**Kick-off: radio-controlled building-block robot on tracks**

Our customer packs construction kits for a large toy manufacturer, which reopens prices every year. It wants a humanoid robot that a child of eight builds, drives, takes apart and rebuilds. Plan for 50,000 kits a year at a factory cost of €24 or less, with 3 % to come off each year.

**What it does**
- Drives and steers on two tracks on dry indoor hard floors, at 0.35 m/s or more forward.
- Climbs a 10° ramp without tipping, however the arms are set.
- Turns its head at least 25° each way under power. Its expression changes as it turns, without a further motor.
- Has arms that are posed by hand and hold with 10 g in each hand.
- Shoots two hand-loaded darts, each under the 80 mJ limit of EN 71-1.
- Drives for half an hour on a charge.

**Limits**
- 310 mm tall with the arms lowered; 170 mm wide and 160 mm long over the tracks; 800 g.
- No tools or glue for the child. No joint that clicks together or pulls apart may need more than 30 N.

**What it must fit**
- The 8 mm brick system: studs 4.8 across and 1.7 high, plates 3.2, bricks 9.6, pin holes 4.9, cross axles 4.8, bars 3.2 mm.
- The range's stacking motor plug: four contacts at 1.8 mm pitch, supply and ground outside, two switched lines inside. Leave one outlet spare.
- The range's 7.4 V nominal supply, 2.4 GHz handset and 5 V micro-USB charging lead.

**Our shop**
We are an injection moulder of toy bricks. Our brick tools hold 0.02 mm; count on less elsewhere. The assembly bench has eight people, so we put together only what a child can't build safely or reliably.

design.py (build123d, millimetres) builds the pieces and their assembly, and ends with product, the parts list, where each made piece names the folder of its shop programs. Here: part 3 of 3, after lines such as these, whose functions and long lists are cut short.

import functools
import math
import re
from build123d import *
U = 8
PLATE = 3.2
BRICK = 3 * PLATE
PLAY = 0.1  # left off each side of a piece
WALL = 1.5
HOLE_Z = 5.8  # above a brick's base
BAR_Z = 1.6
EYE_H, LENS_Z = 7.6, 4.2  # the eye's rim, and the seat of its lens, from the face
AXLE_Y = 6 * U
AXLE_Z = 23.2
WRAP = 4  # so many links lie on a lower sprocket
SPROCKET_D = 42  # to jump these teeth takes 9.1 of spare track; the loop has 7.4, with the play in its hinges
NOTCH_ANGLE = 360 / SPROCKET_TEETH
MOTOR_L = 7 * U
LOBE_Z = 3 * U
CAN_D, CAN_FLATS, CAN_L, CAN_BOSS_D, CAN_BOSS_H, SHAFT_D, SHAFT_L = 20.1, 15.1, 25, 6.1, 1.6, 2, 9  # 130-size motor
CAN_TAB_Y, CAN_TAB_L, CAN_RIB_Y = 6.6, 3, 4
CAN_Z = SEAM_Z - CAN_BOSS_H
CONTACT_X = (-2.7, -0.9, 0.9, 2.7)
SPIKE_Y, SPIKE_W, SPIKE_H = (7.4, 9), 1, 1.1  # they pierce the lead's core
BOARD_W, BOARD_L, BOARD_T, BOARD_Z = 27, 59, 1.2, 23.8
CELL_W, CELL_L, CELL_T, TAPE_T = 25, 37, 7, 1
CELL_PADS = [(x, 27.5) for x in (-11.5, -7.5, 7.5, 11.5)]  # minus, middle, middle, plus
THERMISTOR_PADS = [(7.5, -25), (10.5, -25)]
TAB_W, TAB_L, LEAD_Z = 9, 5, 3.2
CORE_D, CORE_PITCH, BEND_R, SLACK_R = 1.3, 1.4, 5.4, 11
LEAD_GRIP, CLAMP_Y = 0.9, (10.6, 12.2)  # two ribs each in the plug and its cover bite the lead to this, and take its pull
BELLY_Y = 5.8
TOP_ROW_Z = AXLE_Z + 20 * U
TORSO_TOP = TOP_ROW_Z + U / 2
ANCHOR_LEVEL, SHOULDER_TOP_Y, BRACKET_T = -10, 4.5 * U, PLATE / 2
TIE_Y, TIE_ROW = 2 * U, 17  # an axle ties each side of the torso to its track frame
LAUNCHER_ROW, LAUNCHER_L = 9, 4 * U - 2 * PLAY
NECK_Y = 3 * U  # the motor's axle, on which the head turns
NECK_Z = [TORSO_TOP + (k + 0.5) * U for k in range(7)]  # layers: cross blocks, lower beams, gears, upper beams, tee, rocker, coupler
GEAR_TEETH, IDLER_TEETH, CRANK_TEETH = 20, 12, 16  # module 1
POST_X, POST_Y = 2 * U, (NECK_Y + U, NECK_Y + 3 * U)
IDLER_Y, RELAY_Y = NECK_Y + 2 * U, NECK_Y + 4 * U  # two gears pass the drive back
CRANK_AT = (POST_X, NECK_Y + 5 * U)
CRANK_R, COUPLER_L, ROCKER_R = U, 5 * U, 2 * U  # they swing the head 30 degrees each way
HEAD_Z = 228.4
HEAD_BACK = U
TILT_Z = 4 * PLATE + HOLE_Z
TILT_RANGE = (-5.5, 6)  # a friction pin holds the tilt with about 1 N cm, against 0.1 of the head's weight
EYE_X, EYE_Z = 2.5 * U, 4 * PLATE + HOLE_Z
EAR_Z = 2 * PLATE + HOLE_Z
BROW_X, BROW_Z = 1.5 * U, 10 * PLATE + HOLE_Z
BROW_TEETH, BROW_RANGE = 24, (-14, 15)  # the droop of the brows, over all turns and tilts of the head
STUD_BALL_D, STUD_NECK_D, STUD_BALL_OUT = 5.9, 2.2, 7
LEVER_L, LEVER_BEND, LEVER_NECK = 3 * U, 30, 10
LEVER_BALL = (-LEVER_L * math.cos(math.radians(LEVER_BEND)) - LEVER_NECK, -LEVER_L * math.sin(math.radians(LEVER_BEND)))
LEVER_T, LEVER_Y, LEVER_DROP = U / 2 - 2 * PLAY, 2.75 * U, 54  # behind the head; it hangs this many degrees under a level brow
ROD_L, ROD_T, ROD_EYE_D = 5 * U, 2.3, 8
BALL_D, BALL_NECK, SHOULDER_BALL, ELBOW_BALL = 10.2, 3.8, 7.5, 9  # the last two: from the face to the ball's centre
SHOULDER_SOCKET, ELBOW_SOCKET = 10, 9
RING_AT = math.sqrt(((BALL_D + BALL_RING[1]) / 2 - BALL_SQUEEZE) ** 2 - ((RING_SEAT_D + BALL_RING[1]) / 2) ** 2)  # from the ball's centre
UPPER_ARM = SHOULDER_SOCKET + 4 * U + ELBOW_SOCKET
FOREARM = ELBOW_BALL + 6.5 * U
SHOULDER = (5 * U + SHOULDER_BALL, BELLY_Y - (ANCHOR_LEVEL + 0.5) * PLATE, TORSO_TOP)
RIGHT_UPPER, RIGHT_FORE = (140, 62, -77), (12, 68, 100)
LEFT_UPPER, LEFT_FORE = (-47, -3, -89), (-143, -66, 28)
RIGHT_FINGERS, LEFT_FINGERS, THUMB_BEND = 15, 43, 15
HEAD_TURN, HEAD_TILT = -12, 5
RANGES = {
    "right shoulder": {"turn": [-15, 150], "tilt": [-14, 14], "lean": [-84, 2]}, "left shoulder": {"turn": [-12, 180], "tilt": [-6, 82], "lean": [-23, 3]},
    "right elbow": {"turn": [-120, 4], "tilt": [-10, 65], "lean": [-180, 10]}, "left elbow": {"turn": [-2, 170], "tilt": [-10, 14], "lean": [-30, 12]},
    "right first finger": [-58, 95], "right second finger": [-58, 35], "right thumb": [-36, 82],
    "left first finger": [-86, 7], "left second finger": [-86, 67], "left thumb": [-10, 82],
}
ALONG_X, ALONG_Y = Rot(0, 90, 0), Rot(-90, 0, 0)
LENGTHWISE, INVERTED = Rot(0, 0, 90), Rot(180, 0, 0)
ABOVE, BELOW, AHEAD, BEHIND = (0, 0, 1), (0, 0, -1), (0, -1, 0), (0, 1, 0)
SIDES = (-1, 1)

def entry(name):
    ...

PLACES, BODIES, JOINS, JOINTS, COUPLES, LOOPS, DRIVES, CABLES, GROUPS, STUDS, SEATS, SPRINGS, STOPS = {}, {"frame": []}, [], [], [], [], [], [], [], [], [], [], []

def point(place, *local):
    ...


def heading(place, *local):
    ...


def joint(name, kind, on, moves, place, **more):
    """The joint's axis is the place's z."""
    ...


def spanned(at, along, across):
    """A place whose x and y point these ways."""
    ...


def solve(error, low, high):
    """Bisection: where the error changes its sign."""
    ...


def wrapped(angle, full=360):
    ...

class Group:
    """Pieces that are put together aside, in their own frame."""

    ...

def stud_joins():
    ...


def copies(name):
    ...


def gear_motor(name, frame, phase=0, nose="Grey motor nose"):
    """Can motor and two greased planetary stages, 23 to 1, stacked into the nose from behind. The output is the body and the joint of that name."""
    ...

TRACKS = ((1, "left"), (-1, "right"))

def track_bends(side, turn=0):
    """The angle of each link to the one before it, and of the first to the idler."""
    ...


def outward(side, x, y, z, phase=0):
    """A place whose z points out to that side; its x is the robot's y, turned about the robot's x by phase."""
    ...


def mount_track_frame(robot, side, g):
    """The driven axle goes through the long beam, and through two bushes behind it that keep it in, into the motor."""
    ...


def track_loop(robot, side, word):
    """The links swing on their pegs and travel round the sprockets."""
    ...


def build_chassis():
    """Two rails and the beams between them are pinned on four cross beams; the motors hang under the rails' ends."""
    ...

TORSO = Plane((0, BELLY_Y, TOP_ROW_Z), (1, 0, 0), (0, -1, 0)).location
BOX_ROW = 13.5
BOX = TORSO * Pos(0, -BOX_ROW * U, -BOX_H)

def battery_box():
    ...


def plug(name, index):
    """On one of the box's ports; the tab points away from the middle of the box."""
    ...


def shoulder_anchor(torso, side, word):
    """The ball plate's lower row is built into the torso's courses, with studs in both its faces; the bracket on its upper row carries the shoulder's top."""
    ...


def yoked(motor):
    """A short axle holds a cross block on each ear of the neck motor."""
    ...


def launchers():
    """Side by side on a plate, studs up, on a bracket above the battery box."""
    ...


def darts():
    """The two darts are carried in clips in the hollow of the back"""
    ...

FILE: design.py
def build_torso():
    """Built lying on its back."""
    g = Group("torso", TORSO)
    back = (0, 0, -1)

    def lay(name, x, row, level, turn=0, **more):
        return g.lay(name, x, -row * U, level, turn, **more)

    def pair(name, x, row, level, turn=0, **more):
        return [lay(name, s * x, row, level, s * turn, **more) for s in SIDES]

    # The back: two large plates on a frame of bricks
    lay("White plate 6x8", 0, 13.5, -12, 90)
    pair("White brick 1x12", 20, 10.5, -15, 90, way=back)
    g.foot = lay("White holed brick 1x6", 0, 17, -15, way=back)
    lay("White plate 6x8", 0, 2.5, -12)
    g.neck_seat = lay("White holed brick 1x6", 0, 0, -15, way=back)
    pair("White brick 1x1", 20, 1, -15, way=back)
    pair("White side stud brick 1x4", 28, 3.5, -15, 90, way=back)
    for s in SIDES:
        lay("White side stud brick 1x2", s * 32, 0, -15, 180, way=back)
    pair("White brick 1x2", 32, 1, -15, way=back)
    rear = pair("White holed brick 1x6", 28, 2.5, -18, 90, way=back)
    g.take(darts(), back, 30)
    pair("White plate 1x2", 36, 0.5, -12, 90)
    pair("White plate 1x4", 20, 7.5, -12, 90)
    lay("White plate 4x8", 0, BOX_ROW, -11, 90)
    pair("White plate 1x12", 20, 11.5, -11, 90)
    pair("White plate 2x3", 28, 0.5, -11)
    pair("White plate 1x4", 28, 3.5, -11, 90)
    g.take(battery_box(), (0, 0, 1))

    # Walls: two courses of bricks, two plates apart, so that their holes and side studs keep the grid
    pair("White side stud brick 1x4", 20, 7.5, -10, 90)
    pair("White side stud brick 1x4", 20, 11.5, -10, 90)
    pair("White brick 1x4", 20, 15.5, -10, 90)
    g.balls = {s: shoulder_anchor(g, s, word) for s, word in zip(SIDES, ("right", "left"))}
    pair("White brick 1x2", 32, 1, -10)
    seats = []
    for level in (-10, -5):
        pair("White brick 1x2", 20, 0.5, level, 90)
        pair("White side stud brick 1x3", 28, 3, level, 90)
        seats.append(pair("White axle brick 1x1", 28, 5, level, 90))
        if level == -10:
            for course in (-7, -6):
                pair("White plate 2x3", 28, 0.5, course)
                pair("White plate 1x4", 28, 3.5, course, 90)
                pair("White plate 1x8", 20, BOX_ROW, course, 90)
            pair("White plate 1x2", 20, 8.5, -7, 90)
            pair("White tile 1x1", 20, 7, -7)
            pair("White plate 1x1", 20, 6, -7)
            lay("White plate 1x6", 0, LAUNCHER_ROW, -6)
            pair("White plate 1x2", 16, LAUNCHER_ROW - 1, -6)
            pair("White plate 1x1", 20, 6, -6)  # the gap in row 7 lets the neck motor's lead in
    for s in SIDES:
        lay("White side stud brick 1x1", s * 28, 0, -5, 180)
    pair("White brick 1x1", 28, 1, -5)
    pair("Black plate 1x2", 36, 0.5, -5, 90)
    pair("Black tile 1x1", 36, 1, -4)
    pair("White plate 1x1", 36, 0, -4)
    pair("White tile 1x1", 36, 0, -3)

    # The neck motor hangs on two axles; its lead is laid in the gap and plugged in before the wall is closed over it
    world = TORSO.inverse()
    g.motor = gear_motor("neck motor", Pos(0, NECK_Y, NECK_Z[0] - LOBE_Z) * LENGTHWISE, neck_angles()[0], "Slate round nose")
    g.neck_set = yoked(g.motor)
    g.take(g.neck_set, (0, 1, 0))
    for y, bricks in zip((NECK_Y + U, NECK_Y - U), seats):
        z = NECK_Z[0] - 2 * LOBE_Z
        bushes = [g.put("Grey half bush", world * outward(s, 14, y, z), (0, -s, 0), travel=8) for s in SIDES]
        g.put("Black axle 8", world * outward(1, 0, y, z), travel=80, press=bricks + bushes)
    g.plug = plug("neck", 1)
    g.take(g.plug, (0, 0, 1), 20)
    pair("White brick 1x10", 20, 10.5, -5, 90)
    pair("White brick 1x1", 20, TIE_ROW - 1, -5)
    ties = pair("White axle brick 1x1", 20, TIE_ROW, -5, 90)

    # Belly and chest
    pair("White brick 1x2", 12, 8.5, -5, 90)
    lay("White brick 1x2", 0, LAUNCHER_ROW, -5)
    lay("White plate 1x2", 0, LAUNCHER_ROW, -2)
    g.take(launchers(), (0, 0, 1))
    pair("White slope 3x1", 12, 8, -2)
    pair("White plate 1x12", 20, 11.5, -2, 90)
    pair("White plate 1x6", 28, 2.5, -2, 90)
    pair("White plate 1x2", 20, 0.5, -2, 90)
    pair("White plate 1x8", 20, 9.5, -1, 90)
    pair("White plate 1x4", 20, 15.5, -1, 90)
    lay("White plate 6x6", 0, 2.5, -1)
    pair("White plate 1x4", 28, 1.5, -1, 90)
    pair("White tile 1x2", 28, 4.5, -1, 90)
    pair("White tile 1x4", 20, 15.5, 0, 90)
    pair("White plate 1x1", 20, 8, 0)
    for s in SIDES:
        lay("White slope 2x3", s * 12, 0.5, 0, 180)
        lay("White slope 2x1", s * 28, 0.5, 0, 180)
        lay("White left wedge 4x2" if s > 0 else "White right wedge 4x2", s * 24, 5.5, 0)
    lay("White brick 2x8", 0, 2.5, 0)
    lay("White brick 1x4", 0, 4, 0)
    for level, name in enumerate(("White plate 2x4", "White plate 2x4", "Slate plate 2x4")):
        lay(name, 0, 5.5, level)
    lay("Slate wedge plate 2x4", 0, 5.5, 3)
    pair("Red grille 1x2", 24, 1, 3)
    pair("Red tile 1x1", 12, 1, 3)
    pair("Maroon tile 1x1", 12, 4, 3)
    pair("White plate 2x3", 20, 2.5, 3)
    lay("Maroon plate 2x2", 0, 2.5, 3)
    for level in (3, 4):
        lay("White plate 1x2", 0, 1, level)
        lay("White plate 1x2", 0, 4, level)
    pair("Slate wedge plate 2x4", 16, 2.5, 4, 90)
    lay("Ruby round tile 2x2", 0, 2.5, 4)

    # Flanks and shoulder blocks: studs outward, placed by the robot's y and the row
    for s, holed in zip(SIDES, rear):
        def flank(name, x, y, row, level, turn=0):
            return g.lay(name, s * y, -row * U, level, turn, world * Plane((s * x, 0, TOP_ROW_Z), (0, s, 0), (s, 0, 0)).location)

        flank("Maroon plate 2x8", 24, 36, 9.5, 0, 90)
        flank("White tile 2x4", 24, 36, 11.5, 1, 90)
        flank("White plate 2x4", 24, 36, 7.5, 1, 90)
        flank("White flank wedge 4x6", 24, 28, 7.5, 2)
        for level in (0, 1):
            flank("White plate 4x4", 32, 36, 3.5, level)
        for row in (2.5, 4.5):
            flank("White tile 2x4", 32, 36, row, 2)
            flank("White panel 1x2", 32, 16, row, 0, -90 * s)
        y = BELLY_Y + 18 * PLATE - HOLE_Z
        pins = [g.put(name, world * outward(s, 32, y, TOP_ROW_Z - row * U), snap=[holed]) for name, row in (("Black pin", 2.5), ("Blue pin", 4.5))]
        g.put("White beam 7", world * outward(s, 36, y, TOP_ROW_Z - 3.5 * U, 90), snap=pins)
    g.ties = {s: g.put("Black axle 3", world * outward(s, 3.5 * U, TIE_Y, TOP_ROW_Z - TIE_ROW * U), press=[tie]) for s, tie in zip(SIDES, ties)}
    return g


def shoulder_top(robot, side):
    """Studs up, on the bracket and the top row's side studs."""
    def lay(name, y, level, turn=0):
        robot.lay(name, side * 4 * U, y, level, turn, Pos(0, 0, TORSO_TOP))

    lay("White round top 2x1", 2 * U, 0, -90)
    for s in SIDES:
        lay("White brick 1x2", SHOULDER_TOP_Y + s * 1.5 * U, 0)
        lay("White shoulder slope 2x2", SHOULDER_TOP_Y + s * U, 3, 90 * s)


# ---------------------------------------------------------------- Neck and head

NECK = Pos(0, NECK_Y, 0)
ROCKER = NECK * Pos(0, 0, NECK_Z[5]) * Rot(0, 0, HEAD_TURN)
TILT = NECK * Rot(0, 0, HEAD_TURN) * Pos(0, 0, HEAD_Z + TILT_Z)
HEAD = TILT * Rot(0, HEAD_TILT, 0) * Pos(0, -HEAD_BACK, -TILT_Z)
SWING = math.degrees(math.asin(CRANK_R / ROCKER_R))
FORWARD = Rot(90, 0, 0)  # z toward the robot's front, y up
NECK_GEARS = [((0, NECK_Y), GEAR_TEETH), ((0, IDLER_Y), IDLER_TEETH), ((0, RELAY_Y), GEAR_TEETH), (CRANK_AT, CRANK_TEETH)]


def neck_angles():
    """The turns of the four gears, from the motor's to the crank's, that put the coupler on the rocker's pin."""
    pin = point(ROCKER, ROCKER_R, 0, 0)[:2]
    turns = [solve(lambda a: math.dist(point(Pos(*CRANK_AT) * Rot(0, 0, a), CRANK_R, 0, 0)[:2], pin) - COUPLER_L, 90, 270)]
    for (driven, teeth), (driver, more) in zip(NECK_GEARS[::-1], NECK_GEARS[-2::-1]):
        toward = math.degrees(math.atan2(driver[1] - driven[1], driver[0] - driven[0]))
        turns.insert(0, (toward + 180 + (180 + (toward - turns[0]) * teeth) / more) % (360 / more))
    return turns


def neck_frame(robot, torso):
    """The lower beams lie on the motor's cross blocks and on an angle that is pinned to the torso. Four bush pins go through both layers, and are the posts of the upper one."""
    (front, rear), blocks, seam = POST_Y, torso.neck_set.blocks, NECK_Z[0] + U / 2
    pins = [robot.put("Black pin", Pos(x, rear, TORSO_TOP), snap=[torso.neck_seat]) for x in (-U, 0)]
    base = robot.fit("Black angle beam 3x5", spanned((POST_X, rear, NECK_Z[0]), (-1, 0, 0), BEHIND), ABOVE, snap=pins)
    pin = robot.put("Black pin", Pos(POST_X, RELAY_Y, seam), snap=[base])
    tee_beam = robot.put("Black tee beam 3x3", Pos(POST_X, RELAY_Y, NECK_Z[1]) * Rot(0, 0, 180), snap=[pin])
    stem = robot.fit("Blue grip axle 1", Pos(U, rear, seam) * INVERTED, ABOVE, snap=[base])
    angle = robot.fit("Black angle beam 2x4", spanned((U, IDLER_Y, NECK_Z[1]), (-1, 0, 0), BEHIND), ABOVE, press=[stem])
    stem = robot.put("Black axle 3", Pos(-POST_X, IDLER_Y, NECK_Z[1]), press=[angle])
    ball = robot.put("Black ball bush", Pos(-POST_X, IDLER_Y, NECK_Z[2]), press=[stem])
    bar = robot.put("Black beam 5", Pos(0, front, NECK_Z[1]))
    spacer = robot.put("Black beam 1", Pos(-POST_X, rear, NECK_Z[1]))
    posts = {}
    for s, y, upper, lower in ((-1, front, bar, blocks[-1]), (1, front, bar, blocks[1]), (-1, rear, spacer, base), (1, rear, tee_beam, base)):
        posts[s, y] = robot.put("Red bush pin", Pos(s * POST_X, y, NECK_Z[1] + U / 2), press=[upper], snap=[lower])
    return posts, (angle, tee_beam), ball


def build_neck(robot, torso):
    """The motor's gear drives the crank through two others. The coupler swings the rocker, which turns freely on the motor's axle and carries the head."""
    posts, bearings, ball = neck_frame(robot, torso)
    (front, rear), turns, bodies = POST_Y, neck_angles(), ("neck motor", "neck idler", "neck relay", "crank")
    motor, idler, relay, crank = [Pos(*at) * Rot(0, 0, turn) for (at, _), turn in zip(NECK_GEARS, turns)]
    layer = [Pos(0, 0, z) for z in NECK_Z]
    gears = []
    for name, at, body, bearing in zip(("Black gear 12", "Tan gear 20"), (idler, relay), bodies[1:], bearings):
        pin = robot.put("Tan axle pin", at * layer[1] * Pos(0, 0, U / 2), body=body, snap=[bearing])
        gears.append(robot.put(name, at * layer[2], body=body, press=[pin]))
    robot.put("Black beam 1", NECK * layer[1])
    gears = [robot.put("Tan gear 20", motor * layer[2], body="neck motor"), *gears, robot.put("Grey gear 16", crank * layer[2], body="crank")]
    stems = {y: [robot.put("Blue grip axle 1", Pos(s * POST_X, y, NECK_Z[2] + U / 2), press=[posts[s, y]]) for s in SIDES] for y in POST_Y}
    bar = robot.put("Black beam 5", Pos(0, front) * layer[3], snap=stems[front])
    robot.fit("Black angle beam 3x5", spanned((POST_X, rear, NECK_Z[3]), (-1, 0, 0), BEHIND), ABOVE, snap=stems[rear])
    bush_copy = robot.put("Grey bush", motor * layer[3], body="neck motor")
    pins = [robot.put("Black pin", Pos(s * U, front, NECK_Z[3] + U / 2), snap=[bar]) for s in SIDES]
    robot.put("Black tee beam 3x2", Pos(0, front) * layer[4] * Rot(0, 0, -90), snap=pins)

    # Crank, coupler and rocker stand behind and inside the head
    stem = robot.put("Black axle 5", crank * layer[3], body="crank", press=gears[-1:])
    robot.put("Black bush", crank * layer[4], body="crank", press=[stem])
    arm = robot.put("Black beam 2", crank * layer[5], body="crank", press=[stem])
    rocker = robot.put("Black angle beam 2x4", ROCKER, body="neck")
    robot.put("White stop axle 48", motor * layer[5] * Pos(0, 0, U / 2), body="neck motor", press=[bush_copy, gears[0], torso.motor.output])
    ends = [crank * layer[5] * Pos(CRANK_R, 0, U / 2), ROCKER * Pos(ROCKER_R, 0, U / 2)]
    pin = robot.put("Grey smooth pin", ends[0], body="crank", snap=[arm])
    stem = robot.fit("Black grip axle 2", ends[1] * INVERTED, ABOVE, body="neck", snap=[rocker])
    a, b = (end.position for end in ends)
    robot.put("Black beam 6", Plane((a + b) / 2 + Vector(0, 0, U / 2), b - a, ABOVE).location, body="coupler", snap=[pin])
    robot.put("Black half bush", ends[1] * Pos(0, 0, 1.25 * U), body="neck", press=[stem])
    stem = robot.put("Black axle 2", ROCKER * Pos(0, U, U / 2 - PLAY), body="neck", press=[rocker])
    post = robot.put("Black axle connector", TILT * Pos(0, U) * FORWARD, (0, 1, 0), "neck", press=[stem])

    for k, at in enumerate((idler, relay, crank), 1):
        joint(bodies[k], "hinge", "frame", bodies[k], at * layer[2])
        COUPLES.append({"follows": bodies[k], "drive": bodies[k - 1], "ratio": -NECK_GEARS[k - 1][1] / NECK_GEARS[k][1], "between": [gears[k], gears[k - 1]]})
    joint("coupler", "hinge", "crank", "coupler", ends[0])
    joint("neck turn", "hinge", "frame", "neck", ROCKER, range=[-SWING - HEAD_TURN - 0.5, SWING - HEAD_TURN + 0.5])
    LOOPS.append({"between": ["coupler", "neck"], "at": point(ends[1]), "axis": ABOVE})
    return post, ball

def build_head():
    g = Group("head", HEAD, "head")
    front, rear, end = -1.5 * U, 1.5 * U, 5.5 * U

    def pair(name, x, y, level, turn=0):
        return [g.lay(name, s * x, y, level, turn) for s in SIDES]

    # The back is open for the coupler and the link rod, and a pier in the middle takes the tilt pin
    g.lay("White plate 2x12", 0, -U, 0)
    pair("White plate 1x4", end, 0, 1, 90)
    for s in SIDES:
        g.lay("White plate 1x2", s * end, U, 0, 90, way=(0, 0, -1))
    g.lay("White brick 1x10", 0, front, 1)
    for level in (1, 2):
        g.lay("White plate 1x2", 0, -U / 2, level)
    g.lay("White plate 2x2", 0, 0, 3)
    g.lay("White brick 1x2", 0, -U / 2, 4)
    hinge = g.lay("White holed brick 1x2", 0, U / 2, 4)
    g.lay("White plate 2x2", 0, 0, 7)
    ears = pair("White axle brick 1x2", end, 0, 2, 90)
    for y in (front, rear):
        pair("White brick 1x1", end, y, 2)
    eyes = pair("White axle brick 1x1", EYE_X, front, 4)
    nose = g.lay("White axle brick 1x2", 0, front, 4)
    pair("White brick 1x1", 1.5 * U, front, 4)
    pair("White brick 1x2", 4 * U, front, 4)
    pair("White brick 1x4", end, 0, 5, 90)
    g.lay("White plate 1x10", 0, front, 7)
    g.lay("White plate 2x12", 0, -U, 8)
    pair("White plate 1x2", end, U, 8, 90)
    g.lay("White plate 2x4", 0, -U, 9)
    for y in (front, -U / 2):
        pair("White holed brick 1x1", BROW_X, y, 10)
    g.lay("White brick 2x2", 0, -U, 10)
    for s in SIDES:
        g.lay("White crown slope 2x4", s * 4 * U, -U, 9, 90 - 90 * s)
        g.lay("White crown slope 2x2", s * 5 * U, U, 9, 90 - 90 * s)

    # Eyes and ears
    g.put("Black bridge", Pos(0, -2 * U, EYE_Z) * FORWARD, press=[nose])
    for s, eye, ear in zip(SIDES, eyes, ears):
        at = Pos(s * EYE_X, -2 * U, EYE_Z) * FORWARD
        stem = g.put("Teal axle 2", at * Pos(0, 0, LENS_Z + PLATE - U), press=[eye])
        g.put("Black eye rim", at, press=[stem])
        g.put("Green lens", at * Pos(0, 0, LENS_Z), press=[stem])
        at = outward(s, 6 * U, 0, EAR_Z)
        stem = g.put("Black axle 3", at * Pos(0, 0, U / 2), press=[ear])
        g.put("Black disc", at * Pos(0, 0, U / 2), press=[stem])
        g.put("Black gear 12", at * Pos(0, 0, 1.5 * U), press=[stem])
    return g, hinge


def brow_axle_at(side, droop):
    return HEAD * Pos(side * BROW_X, 0, BROW_Z) * Rot(0, side * droop, 0)


def mount_head(robot, post, foot_ball):
    """The head goes on a friction pin. As it turns, the link rod sets the right brow, and two gears mirror that to the left one."""
    foot = Vector(-POST_X - STUD_BALL_OUT, IDLER_Y, NECK_Z[2])
    lever_at = lambda droop: brow_axle_at(-1, droop + LEVER_DROP - LEVER_BEND) * Pos(0, LEVER_Y, 0) * FORWARD
    top = lambda droop: Vector(point(lever_at(droop), *LEVER_BALL, 0))
    droop = solve(lambda d: (top(d) - foot).length - ROD_L, -30, 30)
    along = (top(droop) - foot).normalized()
    rod_at = Plane(foot, along, along.cross(Vector(-1, 0, 0)).cross(along)).location
    robot.put("Black link rod", rod_at, body="link rod", travel=4.2, snap=[foot_ball])
    joint("link rod", "ball", "frame", "link rod", rod_at * ALONG_X, range=[-40, 40])
    LOOPS.append({"type": "ball", "between": ["link rod", "right brow"], "at": list(top(droop))})

    head, hinge = build_head()
    pivot = Group("tilt pin", TILT * FORWARD, "neck")
    pin = pivot.put("Black grip axle 2")
    pivot.put("Black half bush", Pos(0, 0, -U / 4), BELOW, press=[pin])
    robot.take(pivot, heading(TILT, *AHEAD), 30)
    robot.put("Black half bush", pivot.frame * Pos(0, 0, -1.75 * U), BELOW, "neck", 10, press=[pin])
    JOINS.extend([[pin, post, "press"], [pin, hinge, "snap"]])
    robot.take(head, heading(HEAD, 0, -1, 0))
    joint("head tilt", "hinge", "neck", "head", TILT * ALONG_Y, range=[end - HEAD_TILT for end in TILT_RANGE], holds_by=[pin, hinge])

    gears = []
    for s, word in zip(SIDES, ("right", "left")):
        body, at = word + " brow", brow_axle_at(s, droop)
        brow = Group(body + " set", at, body)
        seat = brow.put("Yellow holed brick 1x1", Pos(0, -2.5 * U, -HOLE_Z))
        crest = Pos(0, -2.5 * U, BRICK - HOLE_Z) * Rot(0, 0, 90 - 90 * s)
        arch = brow.put("Yellow brow slope", crest, press=[seat])
        brow.put("Yellow plate 1x1", crest * Pos(U, 0, -2 * PLATE), (0, 0, -1), press=[arch])
        shaft_at = Rot(0, s * LEVER_DROP, 0) * FORWARD
        stem = brow.put("Red brow axle", Pos(0, -2 * U, 0) * shaft_at, (0, 0, -1), press=[seat])
        on_shaft = lambda y: at * Pos(0, y, 0) * shaft_at
        if s < 0:
            lever = robot.put("Black brow lever", lever_at(droop), body=body, press=[stem])
            robot.steps[-1] = {"put": [lever], "path": [[5 * v for v in heading(rod_at, 0, 0, -1)], [40 * v for v in heading(HEAD, *BEHIND)]]}
        robot.fit("Grey bush", on_shaft(U / 2), heading(HEAD), body=body, press=[stem])
        gears.append(robot.fit("Slate gear 24", on_shaft(1.5 * U), heading(HEAD, *(ABOVE if s < 0 else BEHIND)), body=body, press=[stem]))
        robot.take(brow, heading(HEAD, *AHEAD))
        joint(body, "hinge", "head", body, at * ALONG_Y, range=sorted(s * (end - droop) for end in BROW_RANGE))
    COUPLES.append({"follows": "left brow", "drive": "right brow", "ratio": -1, "between": gears[::-1]})


# ---------------------------------------------------------------- Arms: each segment lies along its x from its ball, with its studs along z


def posed(at, angles):
    return Pos(*at) * Rot(0, 0, angles[0]) * Rot(0, angles[1], 0) * Rot(angles[2], 0, 0)


def build_arm(robot, side, word, shoulder_ball, upper_pose, fore_pose, curl):
    upper_at = posed((side * SHOULDER[0], *SHOULDER[1:]), upper_pose)
    g, base = Group(word + " upper arm", upper_at, word + " upper arm"), Pos(SHOULDER_SOCKET, 0, -BRICK / 2)
    g.lay("White plate 2x4", 2 * U, 0, -1, on=base)
    shoulder = g.lay("Black shoulder socket 2x1", U / 2, 0, 0, 180, base)
    elbow = g.lay("Black elbow socket 2x1", 3.5 * U, 0, 0, on=base)
    g.lay("Black side stud brick 1x2", 2 * U, side * U / 2, 0, 90 + 90 * side, base)
    g.lay("Black brick 1x2", 2 * U, -side * U / 2, 0, on=base)
    g.lay("White plate 2x3", U / 2, 0, 3, on=base)
    g.lay("White plate 2x2", 3 * U, 0, 3, on=base)
    g.lay("Slate wedge plate 2x4", U, 0, 4, 90 - 90 * side, base)
    g.lay("Red grille 1x2", 3.5 * U, 0, 4, 90, base)
    pad = base * Pos(U, side * U, HOLE_Z + U / 2) * Rot(-90 * side, 0, 0)
    for level in (0, 1):
        g.lay("White plate 2x4", 0, 0, level, on=pad)
    for s in SIDES:
        g.lay("White arm cap 2x2", s * U, 0, 2, 90 - 90 * s, pad)
    rings = [g.put("Ball ring", Pos(x, 0, 0) * ALONG_X, (0, 0, way), travel=15) for x, way in ((RING_AT, -1), (UPPER_ARM - RING_AT, 1))]
    robot.take(g, heading(upper_at, 1, 0, 0), 40)
    JOINS.append([shoulder, shoulder_ball, "snap"])
    joint(word + " shoulder", "ball", "frame", g.body, Pos(upper_at.position) * ALONG_X, range=RANGES[word + " shoulder"], holds_by=[rings[0], shoulder_ball])

    fore_at = posed(point(upper_at, UPPER_ARM, 0, 0), fore_pose)
    f, base = Group(word + " forearm", fore_at, word + " forearm"), Pos(ELBOW_BALL, 0, -BRICK / 2)
    f.lay("White smooth plate 2x5", 2.5 * U, 0, -3, on=base)
    f.lay("White plate 2x4", 2 * U, 0, -2, on=base)
    thumb_bar = f.lay("Black bar plate 2x1", 4.5 * U, 0, -2, on=base)
    f.lay("Black plate 2x2", U, 0, -1, on=base)
    f.lay("White plate 2x3", 3.5 * U, 0, -1, on=base)
    ball = f.lay("Black ball brick 2x2", U, 0, 0, on=base)
    f.lay("White side stud brick 1x2", 3 * U, side * U / 2, 0, 90 + 90 * side, base)
    f.lay("White brick 1x2", 3 * U, -side * U / 2, 0, on=base)
    f.lay("White brick 1x2", 4.5 * U, 0, 0, 90, base)
    f.lay("White tile 2x4", 0, 0, 0, on=base * Pos(2 * U, side * U, HOLE_Z - U / 2) * Rot(-90 * side, 0, 0))
    f.lay("Red plate 2x6", 3 * U, 0, 3, on=base)
    finger_bar = f.lay("Black bar plate 2x1", 5.5 * U, 0, 2, on=base, way=(0, 0, -1), travel=5)
    for s in SIDES:
        f.lay("White arm cap 2x2", (3 + 2 * s) * U, 0, 4, 90 - 90 * s, base)
    for level in (4, 5):
        f.lay("Maroon plate 2x2", 3 * U, 0, level, on=base)
    f.lay("Ruby round tile 2x2", 3 * U, 0, 6, on=base)
    root = Pos(FOREARM - U, -side * U / 2, -BRICK / 2 - 2 * PLATE + BAR_Z) * Rot(0, THUMB_BEND, 0)
    thumb = f.put("Black thumb", root * FORWARD, (1, 0, 0), word + " thumb", 20, snap=[thumb_bar])
    joint(word + " thumb", "hinge", f.body, word + " thumb", fore_at * root * ALONG_Y, range=RANGES[word + " thumb"], holds_by=[thumb, thumb_bar])
    for s, label in zip(SIDES, ("first", "second")):
        body, knuckle = f"{word} {label} finger", Pos(FOREARM, s * U / 2, BRICK / 2 - PLATE + BAR_Z) * Rot(0, curl, 0)
        finger = Group(body, fore_at * knuckle * Pos(1.5 * U, 0, -BAR_Z), body)
        clip = finger.lay("Black clip plate 1x2", 0, 0, 0)
        finger.lay("White finger slope 1x2", 0, 0, 1)
        f.take(finger, heading(knuckle, 1, 0, 0), 20)
        JOINS.append([clip, finger_bar, "snap"])
        joint(body, "hinge", f.body, body, fore_at * knuckle * ALONG_Y, range=RANGES[body], holds_by=[clip, finger_bar])
    robot.take(f, heading(upper_at, 1, 0, 0), 20)
    JOINS.append([ball, elbow, "snap"])
    joint(word + " elbow", "ball", g.body, f.body, Pos(fore_at.position) * Rot(*upper_at.orientation), range=RANGES[word + " elbow"], holds_by=[rings[1], ball])
    return {"on": clip, "at": point(finger.frame, U, 0, 0), "payload_kg": 0.01}


# ---------------------------------------------------------------- Leads: flat, of four cores; the inner two feed the motor, and the outer two carry the supply, which it doesn't use

TRACK_WAY = [((U, 2.6, 22), (-1, 0, 0)), ((3, -14, 22), (-1, 0.4, 0.3)), ((-14, -28, AXLE_Z), (-0.2, 0.4, 0.9)), ((-33.5, -28, AXLE_Z), (0, 0, 1)), ((-33.5, -AXLE_Y, AXLE_Z), (0, 0, 1))]
REAR_WAY = [((-U, 2.6, 22), (-1, 0, 0)), ((-3, 17, 22), (-1, 0.4, -0.3)), ((14, 28, AXLE_Z), (-0.2, 0.4, -0.9)), ((33.5, 28, AXLE_Z), (0, 0, -1)), ((33.5, AXLE_Y, AXLE_Z), (0, 0, -1))]
NECK_WAY = [
    ((U, 2.6, 105.6), (1, 0, 0)), ((U, -1.5, 113), (1, 0, -1)), ((27.2, -1.5, 113), (0, 0, -1)), ((27.2, 23.4, 127.2), (0, 0, -1)), ((10, 23.4, 127.2), (0, 0, -1)),
    ((10, 58, 116), (0, 0, -1)), ((-8, 66, 108), (0, -0.7, -0.7)), ((-24, 66, 106), (0, -1, 0)), ((-43, 66, 126), (0, -1, 0)), ((-38, 67, 142), (0, -1, 0)), ((-14, 68, 144), (0, -1, 0)),
    ((-4, 64, 135), (-0.7, -0.7, 0)), ((0, 46, 133), (-1, 0, 0)), ((0, NECK_Y, 133), (-1, 0, 0)),
]


def cable(d, finish, corners):
    """Straight runs between the corners, which are rounded; more gently in the slack behind the torso."""
    corners = [Vector(c) for c in corners]
    ways = [(b - a).normalized() for a, b in zip(corners, corners[1:])]
    through = [(corners[0], ways[0])]
    for corner, before, after in zip(corners[1:], ways, ways[1:]):
        back = (SLACK_R if corner.Y > 62 else BEND_R) * math.tan(math.radians(before.get_angle(after)) / 2)
        through += [(corner - before * back, before), (corner + after * back, after)] if back > 0.3 else [(corner, after)]
    through.append((corners[-1], ways[-1]))
    CABLES.append({"d": d, "finish": finish, "through": [["frame", [round(v, 2) for v in at], [round(v, 3) for v in way]] for at, way in through]})


def lead(plug_group, motor, way):
    """From the spikes of the plug's contacts, through its tab and along the way into the motor's sleeve. The outer cores end there; the inner ones go on to the can's tabs."""
    turn, rear = Vector(heading(motor.frame, 0, 1, 0)).dot(Vector(way[-1][1])), -MOTOR_L / 2
    for k, contact_x in enumerate(CONTACT_X):
        off = (k - 1.5) * CORE_PITCH
        start = [point(plug_group.frame, contact_x, y, LEAD_Z) for y in (SPIKE_Y[0], CLAMP_Y[0])]
        tab = math.copysign(CAN_TAB_Y - 0.2, off * turn), CAN_Z - CAN_L - CAN_TAB_L + 0.6
        inside = [(off * turn, rear + WALL)] if abs(off) > CORE_PITCH else [(off * turn, rear + U / 2), tab]
        cable(CORE_D, "black plastic", start + [Vector(at) + Vector(across) * off for at, across in way] + [point(motor.frame, 0, y, z) for y, z in inside])


def cell_leads():
    for k, (x, y) in enumerate(CELL_PADS):
        z = PLATE + (k // 2 + 1) * (TAPE_T + CELL_T) - CELL_T / 2
        cable(CORE_D, ("black plastic", "red plastic")[k % 2], [point(BOX, x, CELL_L / 2, z), point(BOX, x, y, z), point(BOX, x, y, BOARD_Z)])
    for x, y in THERMISTOR_PADS:
        z = PLATE + 2 * (TAPE_T + CELL_T) - CELL_T / 2
        cable(0.8, "white plastic", [point(BOX, x, -CELL_L / 2, z), point(BOX, x, y, z), point(BOX, x, y, BOARD_Z)])


def build_robot():
    robot = Group("robot")
    chassis = build_chassis()
    robot.take(chassis, (0, 0, 1))
    torso = build_torso()
    robot.take(torso, (0, 0, 1))
    JOINS.extend([pin, torso.foot, "snap"] for pin in chassis.pins)
    for side, g in chassis.sides.items():
        mount_track_frame(robot, side, g)
        JOINS.append([torso.ties[side], g.tie, "press"])
    for side in SIDES:
        shoulder_top(robot, side)
    mount_head(robot, *build_neck(robot, torso))
    robot.tools = [build_arm(robot, -1, "right", torso.balls[-1], RIGHT_UPPER, RIGHT_FORE, RIGHT_FINGERS), build_arm(robot, 1, "left", torso.balls[1], LEFT_UPPER, LEFT_FORE, LEFT_FINGERS)]
    plugs = [plug("right", 2), plug("left", 3)]
    for g in plugs:
        robot.take(g, (0, -1, 0), 20)
    for g, motor, way in zip([torso.plug, *plugs], (torso.motor, chassis.sides[-1].motor, chassis.sides[1].motor), (NECK_WAY, REAR_WAY, TRACK_WAY)):
        lead(g, motor, way)
    cell_leads()
    for side, word in TRACKS:
        track_loop(robot, side, word)
    robot.wheels = [[w.body, w.sprocket] for g in chassis.sides.values() for w in (g.drive, g.wheels[0])]
    return robot


if __name__ == "__main__":
    robot = build_robot()
    assembly = Compound(children=[
        *copies("Black angle beam 2x4"),  # Black angle beam 2x4
        *copies("Black angle beam 3x5"),  # Black angle beam 3x5
        *copies("White arm cap 2x2"),  # White arm cap 2x2
        *copies("Black axle 2"),  # Black axle 2
        *copies("Teal axle 2"),  # Teal axle 2
        *copies("Black axle 3"),  # Black axle 3
        *copies("Black axle 5"),  # Black axle 5
        *copies("Black axle 8"),  # Black axle 8
        *copies("White axle brick 1x1"),  # White axle brick 1x1
        *copies("White axle brick 1x2"),  # White axle brick 1x2
        *copies("Black axle connector"),  # Black axle connector
        *copies("Tan axle pin"),  # Tan axle pin
        *copies("Black ball brick 2x2"),  # Black ball brick 2x2
        *copies("Black ball bush"),  # Black ball bush
        *copies("Black ball plate 2x2"),  # Black ball plate 2x2
        *copies("Ball ring"),  # Ball ring
        *copies("Black bar plate 2x1"),  # Black bar plate 2x1
        *copies("Black beam 1"),  # Black beam 1
        *copies("Black beam 13"),  # Black beam 13
        *copies("Black beam 15"),  # Black beam 15
        *copies("Black beam 2"),  # Black beam 2
        *copies("Black beam 3"),  # Black beam 3
        *copies("Black beam 5"),  # Black beam 5
        *copies("Black beam 6"),  # Black beam 6
        *copies("White beam 7"),  # White beam 7
        *copies("Black beam 9"),  # Black beam 9
        *copies("Board"),  # Board
        *copies("Grey box floor 8x4"),  # Grey box floor 8x4
        *copies("Grey box shell"),  # Grey box shell
        *copies("Red bracket"),  # Red bracket
        *copies("White brick 1x1"),  # White brick 1x1
        *copies("White brick 1x10"),  # White brick 1x10
        *copies("White brick 1x12"),  # White brick 1x12
        *copies("Black brick 1x2"),  # Black brick 1x2
        *copies("White brick 1x2"),  # White brick 1x2
        *copies("White brick 1x4"),  # White brick 1x4
        *copies("White brick 2x2"),  # White brick 2x2
        *copies("White brick 2x8"),  # White brick 2x8
        *copies("Black bridge"),  # Black bridge
        *copies("Red brow axle"),  # Red brow axle
        *copies("Black brow lever"),  # Black brow lever
        *copies("Yellow brow slope"),  # Yellow brow slope
        *copies("Black bush"),  # Black bush
        *copies("Grey bush"),  # Grey bush
        *copies("Red bush pin"),  # Red bush pin
        *copies("Can motor"),  # Can motor
        *copies("Can shaft"),  # Can shaft
        *copies("Cell"),  # Cell
        *copies("Black clip plate 1x2"),  # Black clip plate 1x2
        *copies("Black cross block"),  # Black cross block
        *copies("White crown slope 2x2"),  # White crown slope 2x2
        *copies("White crown slope 2x4"),  # White crown slope 2x4
        *copies("Ruby dart"),  # Ruby dart
        *copies("Black disc"),  # Black disc
        *copies("Black double cross block"),  # Black double cross block
        *copies("Black elbow socket 2x1"),  # Black elbow socket 2x1
        *copies("Black eye rim"),  # Black eye rim
        *copies("White finger slope 1x2"),  # White finger slope 1x2
        *copies("White flank wedge 4x6"),  # White flank wedge 4x6
        *copies("Foam tape"),  # Foam tape
        *copies("Black gear 12"),  # Black gear 12
        *copies("Grey gear 16"),  # Grey gear 16
        *copies("Tan gear 20"),  # Tan gear 20
        *copies("Slate gear 24"),  # Slate gear 24
        *copies("Red grille 1x2"),  # Red grille 1x2
        *copies("Blue grip axle 1"),  # Blue grip axle 1
        *copies("Black grip axle 2"),  # Black grip axle 2
        *copies("Black half bush"),  # Black half bush
        *copies("Grey half bush"),  # Grey half bush
        *copies("White holed brick 1x1"),  # White holed brick 1x1
        *copies("Yellow holed brick 1x1"),  # Yellow holed brick 1x1
        *copies("White holed brick 1x2"),  # White holed brick 1x2
        *copies("White holed brick 1x6"),  # White holed brick 1x6
        *copies("Slate launcher 1x4"),  # Slate launcher 1x4
        *copies("Launcher spring"),  # Launcher spring
        *copies("Black lead sleeve"),  # Black lead sleeve
        *copies("White left wedge 4x2"),  # White left wedge 4x2
        *copies("Green lens"),  # Green lens
        *copies("Black link rod"),  # Black link rod
        *copies("Black long pin"),  # Black long pin
        *copies("Blue long pin"),  # Blue long pin
        *copies("Silver motor housing"),  # Silver motor housing
        *copies("Grey motor nose"),  # Grey motor nose
        *copies("White motor plate"),  # White motor plate
        *copies("Slate muzzle"),  # Slate muzzle
        *copies("Red output carrier"),  # Red output carrier
        *copies("White panel 1x2"),  # White panel 1x2
        *copies("Black pin"),  # Black pin
        *copies("Blue pin"),  # Blue pin
        *copies("Red pin"),  # Red pin
        *copies("Tan pin"),  # Tan pin
        *copies("White pinion"),  # White pinion
        *copies("White planet"),  # White planet
        *copies("White plate 1x1"),  # White plate 1x1
        *copies("Yellow plate 1x1"),  # Yellow plate 1x1
        *copies("White plate 1x10"),  # White plate 1x10
        *copies("White plate 1x12"),  # White plate 1x12
        *copies("Black plate 1x2"),  # Black plate 1x2
        *copies("Slate plate 1x2"),  # Slate plate 1x2
        *copies("White plate 1x2"),  # White plate 1x2
        *copies("White plate 1x4"),  # White plate 1x4
        *copies("White plate 1x6"),  # White plate 1x6
        *copies("White plate 1x8"),  # White plate 1x8
        *copies("White plate 2x12"),  # White plate 2x12
        *copies("Black plate 2x2"),  # Black plate 2x2
        *copies("Maroon plate 2x2"),  # Maroon plate 2x2
        *copies("Slate plate 2x2"),  # Slate plate 2x2
        *copies("White plate 2x2"),  # White plate 2x2
        *copies("White plate 2x3"),  # White plate 2x3
        *copies("Slate plate 2x4"),  # Slate plate 2x4
        *copies("White plate 2x4"),  # White plate 2x4
        *copies("Red plate 2x6"),  # Red plate 2x6
        *copies("Maroon plate 2x8"),  # Maroon plate 2x8
        *copies("White plate 4x4"),  # White plate 4x4
        *copies("White plate 4x8"),  # White plate 4x8
        *copies("White plate 6x6"),  # White plate 6x6
        *copies("White plate 6x8"),  # White plate 6x8
        *copies("Grey plug 2x2"),  # Grey plug 2x2
        *copies("Plug contact"),  # Plug contact
        *copies("Grey plug cover"),  # Grey plug cover
        *copies("Black plunger"),  # Black plunger
        *copies("Port contact"),  # Port contact
        *copies("Grey port header"),  # Grey port header
        *copies("White right wedge 4x2"),  # White right wedge 4x2
        *copies("Slate round nose"),  # Slate round nose
        *copies("Ruby round tile 2x2"),  # Ruby round tile 2x2
        *copies("White round top 2x1"),  # White round top 2x1
        *copies("Screw"),  # Screw
        *copies("White shelf bracket 1x2"),  # White shelf bracket 1x2
        *copies("White shoulder slope 2x2"),  # White shoulder slope 2x2
        *copies("Black shoulder socket 2x1"),  # Black shoulder socket 2x1
        *copies("White side stud brick 1x1"),  # White side stud brick 1x1
        *copies("Black side stud brick 1x2"),  # Black side stud brick 1x2
        *copies("White side stud brick 1x2"),  # White side stud brick 1x2
        *copies("White side stud brick 1x3"),  # White side stud brick 1x3
        *copies("White side stud brick 1x4"),  # White side stud brick 1x4
        *copies("White slope 2x1"),  # White slope 2x1
        *copies("White slope 2x3"),  # White slope 2x3
        *copies("White slope 3x1"),  # White slope 3x1
        *copies("Grey smooth pin"),  # Grey smooth pin
        *copies("White smooth plate 2x5"),  # White smooth plate 2x5
        *copies("Black sprocket"),  # Black sprocket
        *copies("White stop axle 32"),  # White stop axle 32
        *copies("White stop axle 44"),  # White stop axle 44
        *copies("White stop axle 48"),  # White stop axle 48
        *copies("White sun carrier"),  # White sun carrier
        *copies("Switch"),  # Switch
        *copies("Switch button"),  # Switch button
        *copies("Black tail arm"),  # Black tail arm
        *copies("Black tail roller"),  # Black tail roller
        *copies("Black tee beam 3x2"),  # Black tee beam 3x2
        *copies("Black tee beam 3x3"),  # Black tee beam 3x3
        *copies("Black thumb"),  # Black thumb
        *copies("Black tile 1x1"),  # Black tile 1x1
        *copies("Maroon tile 1x1"),  # Maroon tile 1x1
        *copies("Red tile 1x1"),  # Red tile 1x1
        *copies("White tile 1x1"),  # White tile 1x1
        *copies("Slate tile 1x2"),  # Slate tile 1x2
        *copies("White tile 1x2"),  # White tile 1x2
        *copies("White tile 1x4"),  # White tile 1x4
        *copies("White tile 2x4"),  # White tile 2x4
        *copies("Black track link"),  # Black track link
        *copies("USB socket"),  # USB socket
        *copies("Slate wedge plate 2x4"),  # Slate wedge plate 2x4
    ])

    def drive(share, seconds):
        turn = share * WRAP * NOTCH_ANGLE
        move = {"roll": math.radians(turn) * SPROCKET_D / 2, "button": 0, "head tilt": 0, **{name: share * angle for name, angle in arms_out.items()}}
        for side, word in TRACKS:
            move[word + " apex wheel"] = side * turn
            bends = enumerate(zip(track_bends(side, turn), track_bends(side)), 1)
            move.update({f"{word} link {k}": round(wrapped(now - drawn), 3) for k, (now, drawn) in bends if k % 10})
        return {"move": move, "seconds": seconds, "steady": True}

    shares = [k / (4 * WRAP) for k in range(4 * WRAP + 1)]
    arms_out = {"left shoulder.turn": 70, "left elbow.turn": 45, "right shoulder.lean": -55, "right shoulder.turn": -15}
    hands_open = {"right elbow.turn": -70, "left first finger": -45, "left second finger": -45, "left thumb": 45, "right first finger": -30, "right second finger": -30, "right thumb": 30}

    product = {
        "name": "Building-block tracked robot",
        "yearly": 50000,
        "pieces": {name: entry(name) for name in PLACES},
        "bodies": BODIES,
        "joins": JOINS + stud_joins(),
        "joints": JOINTS,
        "couples": COUPLES,
        "loops": LOOPS,
        "stops": STOPS,
        "springs": SPRINGS,
        "drives": DRIVES,
        "tools": robot.tools,
        # The lower sprockets roll on their tracks, 120 mm a turn, and not on the floor
        "rolls": {"along": [0, -1, 0], "wheels": robot.wheels},
        "order": GROUPS + robot.steps,
        # Rails: 7.4 V from two cells in series, through a 1.5 A resettable fuse and a transistor switch to the bridges and the ports' outer contacts;
        # 3.3 V, 30 mA from a regulator to the controller and its 2.4 GHz transceiver; 5 V, 0.5 A from the USB socket to the charger.
        # The button wakes the controller, pairs it with the handset, which is a product of its own, and puts it to sleep; two lamps shine through its window.
        # Neck motor: bridge 1A, upper left port, cables 1 to 4. Right track: bridge 2A, lower right port, cables 5 to 8.
        # Left track: bridge 2B, lower left port, cables 9 to 12. Cells: cables 13 to 16. The upper cell's thermistor: cables 17 and 18.
        # A motor takes 0.45 A at its rated torque, and its own PTC cuts a stall. A bridge bears 0.7 A steadily and 1.6 A at a start.
        # The robot rocks back onto its tail roller at 0.27 g, so the controller ramps the tracks over half a second and holds reverse to 0.25 m/s. It pulses the neck to 80 rpm.
        "cables": CABLES,
        # Tracks and neck run on their motors; a hand sets the arms, the fingers and the head's tilt
        "show": [
            {"move": {"button": 0.25, "head tilt": 0}, "seconds": 0.3},
            *[drive(share, 0.1) for share in shares[1:]],
            {"move": {"neck motor": 360 * CRANK_TEETH / GEAR_TEETH, "head tilt": 0, **hands_open}, "seconds": 2},
            {"move": {"head tilt": -6, **dict.fromkeys(hands_open, 0)}, "seconds": 0.6},
            {"move": {"head tilt": 0}, "seconds": 0.3},
            *[drive(share, 0.1) for share in shares[-2::-1]],
        ],
        "spec": {"grams": 710, "size": [None, None, 280], "volts": 7.4, "run_hours": 0.5},
    }
